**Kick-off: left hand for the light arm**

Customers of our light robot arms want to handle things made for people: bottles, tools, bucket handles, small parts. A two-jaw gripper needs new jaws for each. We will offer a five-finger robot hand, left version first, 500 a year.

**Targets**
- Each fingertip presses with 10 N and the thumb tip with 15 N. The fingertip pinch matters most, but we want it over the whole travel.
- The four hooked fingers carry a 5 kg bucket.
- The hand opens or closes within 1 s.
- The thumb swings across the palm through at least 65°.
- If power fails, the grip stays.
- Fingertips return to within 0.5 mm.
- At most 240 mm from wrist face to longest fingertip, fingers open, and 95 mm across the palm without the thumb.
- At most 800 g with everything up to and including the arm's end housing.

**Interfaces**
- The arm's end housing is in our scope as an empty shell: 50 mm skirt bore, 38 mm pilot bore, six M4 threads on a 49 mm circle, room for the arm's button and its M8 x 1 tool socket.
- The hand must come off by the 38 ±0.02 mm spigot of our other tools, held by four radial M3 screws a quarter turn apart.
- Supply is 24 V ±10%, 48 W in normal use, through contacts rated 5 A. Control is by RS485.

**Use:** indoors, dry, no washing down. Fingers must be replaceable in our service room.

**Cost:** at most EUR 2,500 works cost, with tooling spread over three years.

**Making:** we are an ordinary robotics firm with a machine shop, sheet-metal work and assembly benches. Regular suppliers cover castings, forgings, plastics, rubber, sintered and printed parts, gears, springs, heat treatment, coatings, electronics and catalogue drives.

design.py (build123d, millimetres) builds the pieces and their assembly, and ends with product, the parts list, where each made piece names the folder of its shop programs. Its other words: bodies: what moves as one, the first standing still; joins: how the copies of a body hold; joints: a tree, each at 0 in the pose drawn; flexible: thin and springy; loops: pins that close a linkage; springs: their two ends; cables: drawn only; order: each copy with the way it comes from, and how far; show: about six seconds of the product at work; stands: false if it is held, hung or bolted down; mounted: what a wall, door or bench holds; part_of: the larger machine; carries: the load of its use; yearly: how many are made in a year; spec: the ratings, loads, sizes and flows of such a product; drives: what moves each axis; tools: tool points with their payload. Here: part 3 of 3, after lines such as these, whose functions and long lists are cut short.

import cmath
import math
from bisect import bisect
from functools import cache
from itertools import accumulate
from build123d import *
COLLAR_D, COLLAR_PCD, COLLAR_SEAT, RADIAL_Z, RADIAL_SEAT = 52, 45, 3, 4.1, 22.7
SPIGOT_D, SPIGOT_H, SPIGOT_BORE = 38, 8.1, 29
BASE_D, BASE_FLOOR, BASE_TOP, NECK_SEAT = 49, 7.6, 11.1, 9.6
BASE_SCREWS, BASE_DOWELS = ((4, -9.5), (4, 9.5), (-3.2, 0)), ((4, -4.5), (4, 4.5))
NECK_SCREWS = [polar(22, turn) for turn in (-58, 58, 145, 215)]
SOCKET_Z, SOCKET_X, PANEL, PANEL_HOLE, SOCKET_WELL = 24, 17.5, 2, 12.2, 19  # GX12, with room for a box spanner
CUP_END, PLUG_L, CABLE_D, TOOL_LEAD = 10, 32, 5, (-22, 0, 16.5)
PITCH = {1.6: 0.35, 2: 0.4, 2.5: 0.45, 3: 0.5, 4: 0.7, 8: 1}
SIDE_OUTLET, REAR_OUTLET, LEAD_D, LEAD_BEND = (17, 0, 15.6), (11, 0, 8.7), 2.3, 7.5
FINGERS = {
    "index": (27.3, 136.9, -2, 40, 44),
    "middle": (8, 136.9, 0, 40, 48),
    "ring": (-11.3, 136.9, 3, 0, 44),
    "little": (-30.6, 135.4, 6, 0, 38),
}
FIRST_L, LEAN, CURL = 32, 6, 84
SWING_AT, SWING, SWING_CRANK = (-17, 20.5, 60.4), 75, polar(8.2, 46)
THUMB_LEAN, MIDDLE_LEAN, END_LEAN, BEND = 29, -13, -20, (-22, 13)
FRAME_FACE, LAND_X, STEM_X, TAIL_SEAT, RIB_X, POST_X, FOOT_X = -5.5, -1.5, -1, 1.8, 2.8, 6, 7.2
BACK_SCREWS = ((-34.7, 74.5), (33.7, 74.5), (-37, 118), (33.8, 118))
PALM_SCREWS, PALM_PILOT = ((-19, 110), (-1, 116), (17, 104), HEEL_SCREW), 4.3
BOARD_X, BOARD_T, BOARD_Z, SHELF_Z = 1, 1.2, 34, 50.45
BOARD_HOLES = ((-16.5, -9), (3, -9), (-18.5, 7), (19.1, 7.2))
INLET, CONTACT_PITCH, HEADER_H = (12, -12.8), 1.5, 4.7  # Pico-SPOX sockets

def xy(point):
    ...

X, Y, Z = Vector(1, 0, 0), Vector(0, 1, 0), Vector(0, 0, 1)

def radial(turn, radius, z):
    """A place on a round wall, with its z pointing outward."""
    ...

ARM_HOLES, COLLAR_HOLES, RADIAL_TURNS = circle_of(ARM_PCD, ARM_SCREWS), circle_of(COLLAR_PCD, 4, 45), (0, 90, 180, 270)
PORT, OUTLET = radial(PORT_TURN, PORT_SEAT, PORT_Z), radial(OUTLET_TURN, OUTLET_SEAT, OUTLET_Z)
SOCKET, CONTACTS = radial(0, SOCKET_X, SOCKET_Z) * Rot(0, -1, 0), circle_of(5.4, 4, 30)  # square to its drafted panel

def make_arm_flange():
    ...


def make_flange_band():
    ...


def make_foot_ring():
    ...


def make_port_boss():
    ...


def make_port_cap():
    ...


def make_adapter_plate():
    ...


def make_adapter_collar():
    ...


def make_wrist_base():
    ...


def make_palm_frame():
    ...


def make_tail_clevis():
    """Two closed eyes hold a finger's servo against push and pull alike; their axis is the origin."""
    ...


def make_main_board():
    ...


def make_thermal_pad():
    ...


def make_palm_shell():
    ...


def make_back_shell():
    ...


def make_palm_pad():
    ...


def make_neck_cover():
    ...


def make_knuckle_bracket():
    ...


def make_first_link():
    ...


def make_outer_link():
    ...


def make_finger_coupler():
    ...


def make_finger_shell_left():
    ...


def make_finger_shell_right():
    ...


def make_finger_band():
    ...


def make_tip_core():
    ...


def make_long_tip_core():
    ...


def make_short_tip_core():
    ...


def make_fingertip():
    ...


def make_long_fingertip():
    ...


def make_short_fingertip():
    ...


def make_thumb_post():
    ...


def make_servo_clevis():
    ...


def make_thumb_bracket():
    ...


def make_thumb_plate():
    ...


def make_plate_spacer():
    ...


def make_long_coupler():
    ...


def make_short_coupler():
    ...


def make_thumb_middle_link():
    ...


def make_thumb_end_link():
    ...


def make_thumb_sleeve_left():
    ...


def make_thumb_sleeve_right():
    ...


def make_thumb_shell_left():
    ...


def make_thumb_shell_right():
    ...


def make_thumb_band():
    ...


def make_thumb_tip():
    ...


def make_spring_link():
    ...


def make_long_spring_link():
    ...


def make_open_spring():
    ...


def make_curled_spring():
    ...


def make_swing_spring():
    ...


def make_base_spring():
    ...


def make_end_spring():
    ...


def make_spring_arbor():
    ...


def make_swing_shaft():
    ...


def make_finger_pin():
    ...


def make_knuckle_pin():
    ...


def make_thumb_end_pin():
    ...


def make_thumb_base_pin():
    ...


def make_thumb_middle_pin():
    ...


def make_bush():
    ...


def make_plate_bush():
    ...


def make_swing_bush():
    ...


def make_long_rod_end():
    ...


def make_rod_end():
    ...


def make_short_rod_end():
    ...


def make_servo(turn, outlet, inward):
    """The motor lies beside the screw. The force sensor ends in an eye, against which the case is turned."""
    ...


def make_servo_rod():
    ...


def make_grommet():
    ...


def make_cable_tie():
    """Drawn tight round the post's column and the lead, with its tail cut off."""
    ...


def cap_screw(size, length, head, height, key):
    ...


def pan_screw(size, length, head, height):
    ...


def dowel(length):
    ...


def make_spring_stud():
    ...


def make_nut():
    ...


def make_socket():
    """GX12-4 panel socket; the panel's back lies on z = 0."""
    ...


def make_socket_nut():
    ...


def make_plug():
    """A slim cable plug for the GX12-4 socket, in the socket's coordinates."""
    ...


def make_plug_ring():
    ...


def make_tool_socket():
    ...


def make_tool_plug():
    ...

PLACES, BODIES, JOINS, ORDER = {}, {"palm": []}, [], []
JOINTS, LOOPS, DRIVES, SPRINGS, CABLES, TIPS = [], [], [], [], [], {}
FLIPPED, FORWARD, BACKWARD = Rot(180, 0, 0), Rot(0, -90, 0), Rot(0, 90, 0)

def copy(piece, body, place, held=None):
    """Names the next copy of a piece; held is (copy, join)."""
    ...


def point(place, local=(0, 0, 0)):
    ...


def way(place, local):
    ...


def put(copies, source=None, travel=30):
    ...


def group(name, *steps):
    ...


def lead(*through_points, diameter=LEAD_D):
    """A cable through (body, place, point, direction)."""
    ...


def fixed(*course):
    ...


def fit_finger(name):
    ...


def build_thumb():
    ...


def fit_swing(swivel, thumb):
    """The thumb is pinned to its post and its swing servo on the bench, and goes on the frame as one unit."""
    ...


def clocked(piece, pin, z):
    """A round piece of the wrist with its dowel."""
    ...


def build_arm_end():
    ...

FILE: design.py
def build_hand():
    palm = copy("Palm frame", "palm", Pos())
    dowels = [copy("Short dowel", "palm", Pos(*hole, BASE_TOP + 1), (palm, "press")) for hole in BASE_DOWELS]
    fingers = [step for name in FINGERS for step in fit_finger(name)]
    thumb = fit_swing(*build_thumb())
    board = Plane.YZ.location * Pos(0, BOARD_Z, BOARD_X)
    shell = copy("Palm shell", "palm", Pos())
    cover = group("palm cover", put(shell), put(copy("Palm pad", "palm", Pos(), (shell, "glue")), -X))
    past_thumb = [[-10, 0, 0], [-4, -4, 20], [0, -22, 0], [-10, -6, -3], [0, -70, 0]]  # the thumb stays on for service
    neck = group(
        "neck",
        put(copy("Neck cover", "palm", Pos())),
        {"put": [copy("Socket", "palm", SOCKET)], "path": [list(way(SOCKET, -12 * Z)), [0, 0, -40]]},
        put(copy("Socket nut", "palm", SOCKET), way(SOCKET, Z)),
    )
    radials = [radial(turn, RADIAL_SEAT, RADIAL_Z) for turn in RADIAL_TURNS]
    steps = [
        put(palm),
        put(dowels, -Z),
        *thumb,
        *fingers,
        put(copy("Thermal pad", "palm", board * Pos(0, -1, (STEM_X - BOARD_X) / 2), (palm, "glue")), X),
        put(copy("Main board", "palm", board), X),
        put([copy("Small screw", "palm", board * Pos(*hole, BOARD_T)) for hole in BOARD_HOLES], X),
        {"put": [cover], "turn": {"at": point(Pos(-27.5, 0, 52)), "axis": [0, 1, 0], "angle": -8}, "path": past_thumb},
        put([copy("Shell screw", "palm", Pos(RIB_X, *hole) * BACKWARD) for hole in PALM_SCREWS], X),
        put(neck, -Z, 60),
        put(clocked("Wrist base", "Short dowel", SPIGOT_H), -Z),
        put([copy("Wrist screw", "palm", Pos(*hole, BASE_FLOOR) * FLIPPED) for hole in BASE_SCREWS], -Z),
        put([copy("Neck screw", "palm", Pos(*xy(hole), NECK_SEAT) * FLIPPED) for hole in NECK_SCREWS], -Z),
        put(copy("Back shell", "palm", Pos()), X, 40),
        put([copy("Small screw", "palm", Pos(POST_X + 1, *hole) * BACKWARD) for hole in BACK_SCREWS], X),
        put(build_arm_end(), -Z),
        *[put(copy("Wrist screw", "palm", seat), way(seat, Z)) for seat in radials],
        put([copy("Plug", "palm", SOCKET), copy("Plug ring", "palm", SOCKET)], X),
        # The plug latches in its socket, and lets go when its sleeve is pulled
        put(copy("Tool plug", "palm", OUTLET, ("Tool socket-1", "press")), way(OUTLET, Z)),
    ]
    ORDER.extend(steps)
    bow = fixed(((58, 13, 24), (0, 1, 0.1)), ((42, 35, 31), (-1, 0.6, 0)))
    lead(("palm", SOCKET, (0, 0, PLUG_L), (0, 0.3, 1)), *bow, ("palm", OUTLET, TOOL_LEAD, X), diameter=CABLE_D)
    for k, contact in enumerate((1, 1, 2, 3, 0, 0)):  # 24 V and ground have two wires each
        # Each wire lies in a loop, so that the neck cover can be let down far enough to reach the plug.
        y, z, wide = INLET[0] + CONTACT_PITCH * (k - 2.5), BOARD_Z + INLET[1], 6 + k
        slack = fixed(((7.5, 1 - wide, 32), (0.5, -0.2, 1)), ((10.5, 1, 32 + wide), (0.1, 1, 0)))
        plug = fixed(((11.5, 1 + wide, 32), (0, 0.2, -1)), ((BOARD_X + BOARD_T + HEADER_H, y, z), (-1, 0, -0.3)))
        lead(("palm", SOCKET, (*CONTACTS[contact], 1.2 - CUP_END), (-0.6, -0.8, -1)), *slack, *plug, diameter=1)


build_hand()

if __name__ == "__main__":

    def placed(piece, shape):
        return [place * shape for place in PLACES[piece]]

    assembly = Compound(
        children=[
            *placed("Arm flange", make_arm_flange()),  # Arm flange
            *placed("Flange band", make_flange_band()),  # Flange band
            *placed("Foot ring", make_foot_ring()),  # Foot ring
            *placed("Port boss", make_port_boss()),  # Port boss
            *placed("Port cap", make_port_cap()),  # Port cap
            *placed("Adapter plate", make_adapter_plate()),  # Adapter plate
            *placed("Adapter collar", make_adapter_collar()),  # Adapter collar
            *placed("Wrist base", make_wrist_base()),  # Wrist base
            *placed("Palm frame", make_palm_frame()),  # Palm frame
            *placed("Tail clevis", make_tail_clevis()),  # Tail clevis
            *placed("Main board", make_main_board()),  # Main board
            *placed("Palm shell", make_palm_shell()),  # Palm shell
            *placed("Back shell", make_back_shell()),  # Back shell
            *placed("Neck cover", make_neck_cover()),  # Neck cover
            *placed("Palm pad", make_palm_pad()),  # Palm pad
            *placed("Knuckle bracket", make_knuckle_bracket()),  # Knuckle bracket
            *placed("First finger link", make_first_link()),  # First finger link
            *placed("Outer finger link", make_outer_link()),  # Outer finger link
            *placed("Finger coupler", make_finger_coupler()),  # Finger coupler
            *placed("Open finger spring", make_open_spring()),  # Open finger spring
            *placed("Curled finger spring", make_curled_spring()),  # Curled finger spring
            *placed("Finger shell left", make_finger_shell_left()),  # Finger shell left
            *placed("Finger shell right", make_finger_shell_right()),  # Finger shell right
            *placed("Finger band", make_finger_band()),  # Finger band
            *placed("Fingertip core", make_tip_core()),  # Fingertip core
            *placed("Long fingertip core", make_long_tip_core()),  # Long fingertip core
            *placed("Short fingertip core", make_short_tip_core()),  # Short fingertip core
            *placed("Fingertip", make_fingertip()),  # Fingertip
            *placed("Long fingertip", make_long_fingertip()),  # Long fingertip
            *placed("Short fingertip", make_short_fingertip()),  # Short fingertip
            *placed("Thumb post", make_thumb_post()),  # Thumb post
            *placed("Servo clevis", make_servo_clevis()),  # Servo clevis
            *placed("Thumb bracket", make_thumb_bracket()),  # Thumb bracket
            *placed("Swing shaft", make_swing_shaft()),  # Swing shaft
            *placed("Thumb plate", make_thumb_plate()),  # Thumb plate
            *placed("Plate spacer", make_plate_spacer()),  # Plate spacer
            *placed("Long thumb coupler", make_long_coupler()),  # Long thumb coupler
            *placed("Short thumb coupler", make_short_coupler()),  # Short thumb coupler
            *placed("Thumb middle link", make_thumb_middle_link()),  # Thumb middle link
            *placed("Thumb end link", make_thumb_end_link()),  # Thumb end link
            *placed("Thumb sleeve left", make_thumb_sleeve_left()),  # Thumb sleeve left
            *placed("Thumb sleeve right", make_thumb_sleeve_right()),  # Thumb sleeve right
            *placed("Thumb shell left", make_thumb_shell_left()),  # Thumb shell left
            *placed("Thumb shell right", make_thumb_shell_right()),  # Thumb shell right
            *placed("Thumb band", make_thumb_band()),  # Thumb band
            *placed("Thumb tip", make_thumb_tip()),  # Thumb tip
            *placed("Finger pin", make_finger_pin()),  # Finger pin
            *placed("Thumb end pin", make_thumb_end_pin()),  # Thumb end pin
            *placed("Thumb base pin", make_thumb_base_pin()),  # Thumb base pin
            *placed("Thumb middle pin", make_thumb_middle_pin()),  # Thumb middle pin
            *placed("Knuckle pin", make_knuckle_pin()),  # Knuckle pin
            *placed("Bush", make_bush()),  # Bush
            *placed("Plate bush", make_plate_bush()),  # Plate bush
            *placed("Rod end", make_rod_end()),  # Rod end
            *placed("Short rod end", make_short_rod_end()),  # Short rod end
            *placed("Swing bush", make_swing_bush()),  # Swing bush
            *placed("Swing spring", make_swing_spring()),  # Swing spring
            *placed("Thumb base spring", make_base_spring()),  # Thumb base spring
            *placed("Thumb end spring", make_end_spring()),  # Thumb end spring
            *placed("Spring link", make_spring_link()),  # Spring link
            *placed("Long spring link", make_long_spring_link()),  # Long spring link
            *placed("Spring arbor", make_spring_arbor()),  # Spring arbor
            *placed("Long rod end", make_long_rod_end()),  # Long rod end
            *placed("Finger servo", make_servo(180, REAR_OUTLET, Z)),  # Finger servo
            *placed("Finger servo rod", make_servo_rod()),  # Finger servo rod
            *placed("Thumb servo", make_servo(0, SIDE_OUTLET, -X)),  # Thumb servo
            *placed("Thumb servo rod", make_servo_rod()),  # Thumb servo rod
            *placed("Swing servo", make_servo(-90, REAR_OUTLET, Z)),  # Swing servo
            *placed("Swing servo rod", make_servo_rod()),  # Swing servo rod
            *placed("Socket", make_socket()),  # Socket
            *placed("Socket nut", make_socket_nut()),  # Socket nut
            *placed("Plug", make_plug()),  # Plug
            *placed("Plug ring", make_plug_ring()),  # Plug ring
            *placed("Thermal pad", make_thermal_pad()),  # Thermal pad
            *placed("Grommet", make_grommet()),  # Grommet
            *placed("Cable tie", make_cable_tie()),  # Cable tie
            *placed("Tool socket", make_tool_socket()),  # Tool socket
            *placed("Tool plug", make_tool_plug()),  # Tool plug
            *placed("Short dowel", dowel(6)),  # Short dowel
            *placed("Dowel", dowel(10)),  # Dowel
            *placed("Plate dowel", dowel(14)),  # Plate dowel
            *placed("Locating dowel", dowel(5)),  # Locating dowel
            *placed("Spring stud", make_spring_stud()),  # Spring stud
            *placed("Small screw", pan_screw(1.6, 4, 3.2, 1.3)),  # Small screw
            *placed("Frame screw", pan_screw(2, 5, 4, 1.6)),  # Frame screw
            *placed("Pin screw 12", pan_screw(1.6, 12, 3.2, 1.3)),  # Pin screw 12
            *placed("Pin screw 14", pan_screw(1.6, 14, 3.2, 1.3)),  # Pin screw 14
            *placed("Pin screw 16", pan_screw(1.6, 16, 3.2, 1.3)),  # Pin screw 16
            *placed("Pin screw 18", pan_screw(1.6, 18, 3.2, 1.3)),  # Pin screw 18
            *placed("Pin screw 20", pan_screw(1.6, 20, 3.2, 1.3)),  # Pin screw 20
            *placed("Pin nut", make_nut()),  # Pin nut
            *placed("Post screw", pan_screw(2, 12, 4, 1.6)),  # Post screw
            *placed("Wrist screw", cap_screw(3, 8, 5.5, 3, 2.5)),  # Wrist screw
            *placed("Collar screw", cap_screw(2.5, 8, 4.5, 2.5, 2)),  # Collar screw
            *placed("Clevis screw", cap_screw(2.5, 10, 4.5, 2.5, 2)),  # Clevis screw
            *placed("Port screw", pan_screw(2, 16, 4, 1.6)),  # Port screw
            *placed("Flange screw", cap_screw(4, 8, 7, 2.8, 2.5)),  # Flange screw
            *placed("Neck screw", pan_screw(1.6, 6, 3.2, 1.3)),  # Neck screw
            *placed("Shell screw", pan_screw(1.6, 12, 3.2, 1.3)),  # Shell screw
        ]
    )

WHITE, BLACK, BRIGHT = "#f4f5f7 plastic", "#1b1b1d rubber", "aluminium"
ALLOY, HARD_ALLOY = "aluminium 6061-T6", "aluminium 7075-T6"
STAINLESS, STRIP, PIN_STEEL = "stainless steel 303", "stainless steel 304", "stainless steel 420"
SPRING_WIRE = "stainless spring steel 301"
SERVO = "micro linear servo actuator 8 V 2 A, stroke 10, {}, coreless motor, planetary reducer, "
SERVO += "self-locking lead screw, absolute position potentiometer and driver"
TWIN = SERVO.format("folded, 105 N (stall 150 N), 13 mm/s, force sensor, tail eye")
TWIN_TURNED = SERVO.format("folded, 105 N (stall 150 N), 13 mm/s, force sensor, tail eye turned a quarter")
TWIN_NARROW = SERVO.format("folded, 105 N (stall 150 N), 13 mm/s, force sensor, narrow tail eye")
SOFT_PAD = "self-adhesive ultra-soft thermal gap pad 32 x 10 x 2.5, 6 W/mK"
GROMMET, CABLE_TIE = "rubber grommet for a 4 mm hole, 4 x 2.5, 1 mm panel", "cable tie 2.5 x 100, nylon, 80 N"
LOW_HEAD = "low head cap screw DIN 7984 M4 x 8"
LONG_SCREW = "long miniature pan head screw M1.6 x 20, cross recess"
DOWEL_PIN = "hardened and ground stainless oversize dowel pin 2.02 m6 x {}"
GX_SOCKET = "GX aviation connector, 12 mm panel socket, 4 pins, 125 V, 5 A"
GX_PLUG = "slim screw-locking cable plug M12 x 1, 4 contacts, with cable clamp, 125 V, 5 A"


def thread(size, start, end, male=False, pitch=None):
    return {"male": male, "d": size, "pitch": pitch or PITCH[size], "from": [0, 0, start], "to": [0, 0, end]}


def made(folder, material, finish, **more):
    return {"folder": folder, "material": material, "finish": finish, **more}


def unit(name, material, finish, grams, *threads):
    return {"bought": name, "material": material, "finish": finish, "grams": grams, "threads": list(threads)}


def pose(fingers, swing, bend):
    """The six axes, each counted from fully open."""
    curls = {f"{name} knuckle": curl - FINGERS[name][3] for name, curl in zip(FINGERS, fingers)}
    return {**curls, "thumb swing": swing - SWING, "thumb bend": bend + BEND[0]}


product = {
    "name": "Five-finger dexterous robot hand",
    "yearly": 500,
    # Screws in metal are locked: by a nylon patch where they touch plastic, else by thread lock
    # The arm's flange is an empty housing: its button, wiring and joint belong to the arm
    "pieces": {
        "Arm flange": made("arm_flange", ALLOY, BRIGHT),
        "Flange band": made("flange_band", "acetal (POM)", "black plastic"),
        "Foot ring": made("foot_ring", ALLOY, BRIGHT),
        "Port boss": made("port_boss", ALLOY, BRIGHT),
        "Port cap": made("port_cap", "acetal (POM)", "black plastic"),
        "Adapter plate": made("adapter_plate", ALLOY, BRIGHT),
        "Adapter collar": made("adapter_collar", ALLOY, "polished aluminium"),
        "Wrist base": made("wrist_base", ALLOY, BRIGHT),
        "Palm frame": made("palm_frame", ALLOY, BRIGHT),
        "Tail clevis": made("tail_clevis", HARD_ALLOY, BRIGHT),
        "Main board": made("main_board", "FR4", "green"),
        "Palm shell": made("palm_shell", "PC-ABS", WHITE),
        "Back shell": made("back_shell", "PC-ABS", WHITE),
        "Neck cover": made("neck_cover", "PC-ABS", WHITE),

        "Palm pad": made("palm_pad", "rubber NBR", BLACK),
        "Knuckle bracket": made("knuckle_bracket", HARD_ALLOY, BRIGHT),
        "First finger link": made("first_link", HARD_ALLOY, BRIGHT),
        "Outer finger link": made("outer_link", HARD_ALLOY, BRIGHT),
        "Finger coupler": made("finger_coupler", STRIP, "stainless steel"),
        "Open finger spring": made("open_spring", SPRING_WIRE, "stainless steel"),
        "Curled finger spring": made("curled_spring", SPRING_WIRE, "stainless steel"),
        "Finger shell left": made("finger_shell_left", "PC-ABS", WHITE),
        "Finger shell right": made("finger_shell_right", "PC-ABS", WHITE),
        "Finger band": made("finger_band", "rubber NBR", BLACK),
        "Fingertip core": made("tip_core", "PC-ABS", WHITE),
        "Long fingertip core": made("long_tip_core", "PC-ABS", WHITE),
        "Short fingertip core": made("short_tip_core", "PC-ABS", WHITE),
        "Fingertip": made("fingertip", "TPE", BLACK),
        "Long fingertip": made("long_fingertip", "TPE", BLACK),
        "Short fingertip": made("short_fingertip", "TPE", BLACK),
        "Thumb post": made("thumb_post", HARD_ALLOY, BRIGHT),
        "Servo clevis": made("servo_clevis", HARD_ALLOY, BRIGHT),
        "Thumb bracket": made("thumb_bracket", HARD_ALLOY, BRIGHT),
        "Swing shaft": made("swing_shaft", PIN_STEEL, "stainless steel"),
        "Thumb plate": made("thumb_plate", HARD_ALLOY, BRIGHT),
        "Plate spacer": made("plate_spacer", STAINLESS, "stainless steel"),
        "Long thumb coupler": made("long_coupler", STRIP, "stainless steel"),
        "Short thumb coupler": made("short_coupler", STRIP, "stainless steel"),
        "Thumb middle link": made("thumb_middle_link", HARD_ALLOY, BRIGHT),
        "Thumb end link": made("thumb_end_link", HARD_ALLOY, BRIGHT),
        "Thumb sleeve left": made("thumb_sleeve_left", "PA12", "#232126 plastic"),
        "Thumb sleeve right": made("thumb_sleeve_right", "PA12", "#232126 plastic"),
        "Thumb shell left": made("thumb_shell_left", "PC-ABS", WHITE),
        "Thumb shell right": made("thumb_shell_right", "PC-ABS", WHITE),
        "Thumb band": made("thumb_band", "rubber NBR", BLACK),
        "Thumb tip": made("thumb_tip", "rubber NBR", BLACK),
        "Finger pin": made("finger_pin", PIN_STEEL, "stainless steel"),
        "Thumb end pin": made("thumb_end_pin", PIN_STEEL, "stainless steel"),
        "Thumb base pin": made("thumb_base_pin", PIN_STEEL, "stainless steel"),
        "Thumb middle pin": made("thumb_middle_pin", PIN_STEEL, "stainless steel"),
        "Knuckle pin": made("knuckle_pin", PIN_STEEL, "stainless steel"),
        "Bush": made("bush", "phosphor bronze", "bronze"),
        "Plate bush": made("plate_bush", "phosphor bronze", "bronze"),
        "Rod end": made("rod_end", STAINLESS, "stainless steel"),
        "Short rod end": made("short_rod_end", STAINLESS, "stainless steel"),
        "Swing bush": made("swing_bush", "phosphor bronze", "bronze"),
        "Swing spring": made("swing_spring", SPRING_WIRE, "stainless steel"),
        "Thumb base spring": made("base_spring", SPRING_WIRE, "stainless steel", flexible=True),
        "Thumb end spring": made("end_spring", SPRING_WIRE, "stainless steel", flexible=True),
        "Spring link": made("spring_link", STRIP, "stainless steel"),
        "Long spring link": made("long_spring_link", STRIP, "stainless steel"),
        "Spring arbor": made("spring_arbor", "acetal (POM)", "black plastic"),
        "Long rod end": made("long_rod_end", STAINLESS, "stainless steel"),
        "Finger servo": unit(TWIN_NARROW, "aluminium", BRIGHT, 29.3),
        "Finger servo rod": unit(TWIN_NARROW, "steel", "steel", 2.7, thread(3, 0, -3)),
        "Thumb servo": unit(TWIN, "aluminium", BRIGHT, 29.3),
        "Thumb servo rod": unit(TWIN, "steel", "steel", 2.7, thread(3, 0, -3)),
        "Swing servo": unit(TWIN_TURNED, "aluminium", BRIGHT, 29.3),
        "Swing servo rod": unit(TWIN_TURNED, "steel", "steel", 2.7, thread(3, 0, -3)),
        "Socket": unit(GX_SOCKET, "zinc alloy", "nickel", 6.2, thread(12, 0, 9.5, True, 1)),
        "Socket nut": unit(GX_SOCKET, "brass", "nickel", 1, thread(12, PANEL, PANEL + 2, False, 1)),
        "Plug": unit(GX_PLUG, "zinc alloy", "nickel", 9),
        "Plug ring": unit(GX_PLUG, "zinc alloy", "nickel", 3.6, thread(12, 4.5, 10.5, False, 1)),
        "Thermal pad": unit(SOFT_PAD, "silicone", "grey rubber", 1.8),
        "Grommet": {**unit(GROMMET, "rubber", "black rubber", 0.1), "flexible": True},
        "Cable tie": {**unit(CABLE_TIE, "PA66", "black plastic", 0.1), "flexible": True},
        "Tool socket": unit("push-pull panel socket, 30 V, 5 A", "brass", "nickel", 4, thread(8, 0, -5, True)),
        "Tool plug": unit("push-pull elbow plug, 30 V, 5 A", "brass", "nickel", 12),
        "Short dowel": unit(DOWEL_PIN.format(6), PIN_STEEL, "stainless steel", 0.15),
        "Dowel": unit(DOWEL_PIN.format(10), PIN_STEEL, "stainless steel", 0.25),
        "Plate dowel": unit(DOWEL_PIN.format(14), PIN_STEEL, "stainless steel", 0.35),
        "Locating dowel": unit(DOWEL_PIN.format(5), PIN_STEEL, "stainless steel", 0.12),
        "Spring stud": unit("grooved pin with round head ISO 8746 2 x 10", "steel", "nickel", 0.3),
        "Small screw": {"bought": "ISO7045 M1.6x4"},
        "Frame screw": {"bought": "ISO7045 M2x5"},
        **{f"Pin screw {length}": {"bought": f"ISO7045 M1.6x{length}"} for length in (12, 14, 16, 18)},
        "Pin screw 20": unit(LONG_SCREW, "stainless steel", "stainless steel", 0.35, thread(1.6, 0, -20, True)),
        "Pin nut": {"bought": "ISO4032 M1.6"},
        "Post screw": {"bought": "ISO7045 M2x12"},
        "Wrist screw": {"bought": "ISO4762 M3x8", "finish": "stainless steel"},
        "Collar screw": {"bought": "ISO4762 M2.5x8"},
        "Clevis screw": {"bought": "ISO4762 M2.5x10"},
        "Port screw": {"bought": "ISO7045 M2x16"},
        "Flange screw": unit(LOW_HEAD, "steel", "blackened steel", 1.3, thread(4, 0, -8, True)),
        "Neck screw": unit("thread-forming screw 1.6 x 6", "steel", "nickel", 0.15, thread(1.6, 0, -6, True, -0.6)),
        "Shell screw": unit("thread-forming screw 1.6 x 12", "steel", "nickel", 0.25, thread(1.6, 0, -12, True, -0.6)),
    },
    "bodies": BODIES,
    "joins": JOINS,  # bushes are pressed to their flanges on a sizing arbor; pins, with a shim in the fork
    "joints": JOINTS,  # the servos' strokes set the ranges, within which the thumb can meet the fingers
    "loops": LOOPS,
    "springs": SPRINGS,
    # A finger's figures hold in the pinch, where its rod has an arm of 7.44; it has 6.2 open and 4.9 in a fist.
    # No drive has a brake: its lead screw locks itself
    "drives": DRIVES,
    "tools": [{"on": on, "at": at, "payload_kg": 1.5 if name == "thumb" else 1} for name, (on, at) in TIPS.items()],
    # 24 V, 2 A in use and 4.4 A with all six servos stalled: arm's 5 A tool socket, 5 mm cable, GX12 socket, six wires
    # to J7; 5 A fuse, reverse guard, surge clamp, and a shunt that controller U3 reads through U1.
    # 3.3 V, 50 mA: converter U2, straight from 24 V, to U1, U3 and RS485 driver U4.
    # 8 V, 3 x 5 A: converter U11 to thumb swing J6 and little J1, U21 to ring J2 and thumb bend J5, U31 to middle J3
    # and index J4. A servo peaks at 2 A; each socket has 2.5 A contacts and a 2.5 A fuse.
    # Each servo has its own driver, position and force sensor, and one four-core lead (8 V, ground, serial in and out).
    # There is no fan and no stop button: the arm cuts the 24 V, and the screws hold the grip.
    "cables": CABLES,  # inside the hand they end in crimped plugs and are tacked down with silicone
    "order": ORDER,
    "show": [
        {"move": pose((0, 0, 0, 0), 0, 0), "seconds": 1.2},  # open
        {"move": pose((CURL, CURL, CURL, CURL), 0, 0), "seconds": 1},  # fist
        {"move": pose((CURL, CURL, CURL, CURL), 15, 27), "seconds": 0.9},  # side pinch
        {"move": pose((0, 0, 0, 0), 15, 0), "seconds": 1},
        {"move": pose((25, 25, 25, 25), SWING, 8), "seconds": 1},  # bottle grasp
        {"move": pose((40, 40, 0, 0), SWING, -BEND[0]), "seconds": 1},  # fingertip pinch
    ],
    "carries": [{"on": [f"Finger band-{k}" for k in (1, 2, 3, 4)], "newtons": 50, "way": [1, 0, 0]}],  # a 5 kg bucket
    "stands": False,
    "mounted": ["Arm flange-1"],
    "part_of": "robot arm",
    "spec": {"grams": 710, "volts": 24, "watts": 48},
}
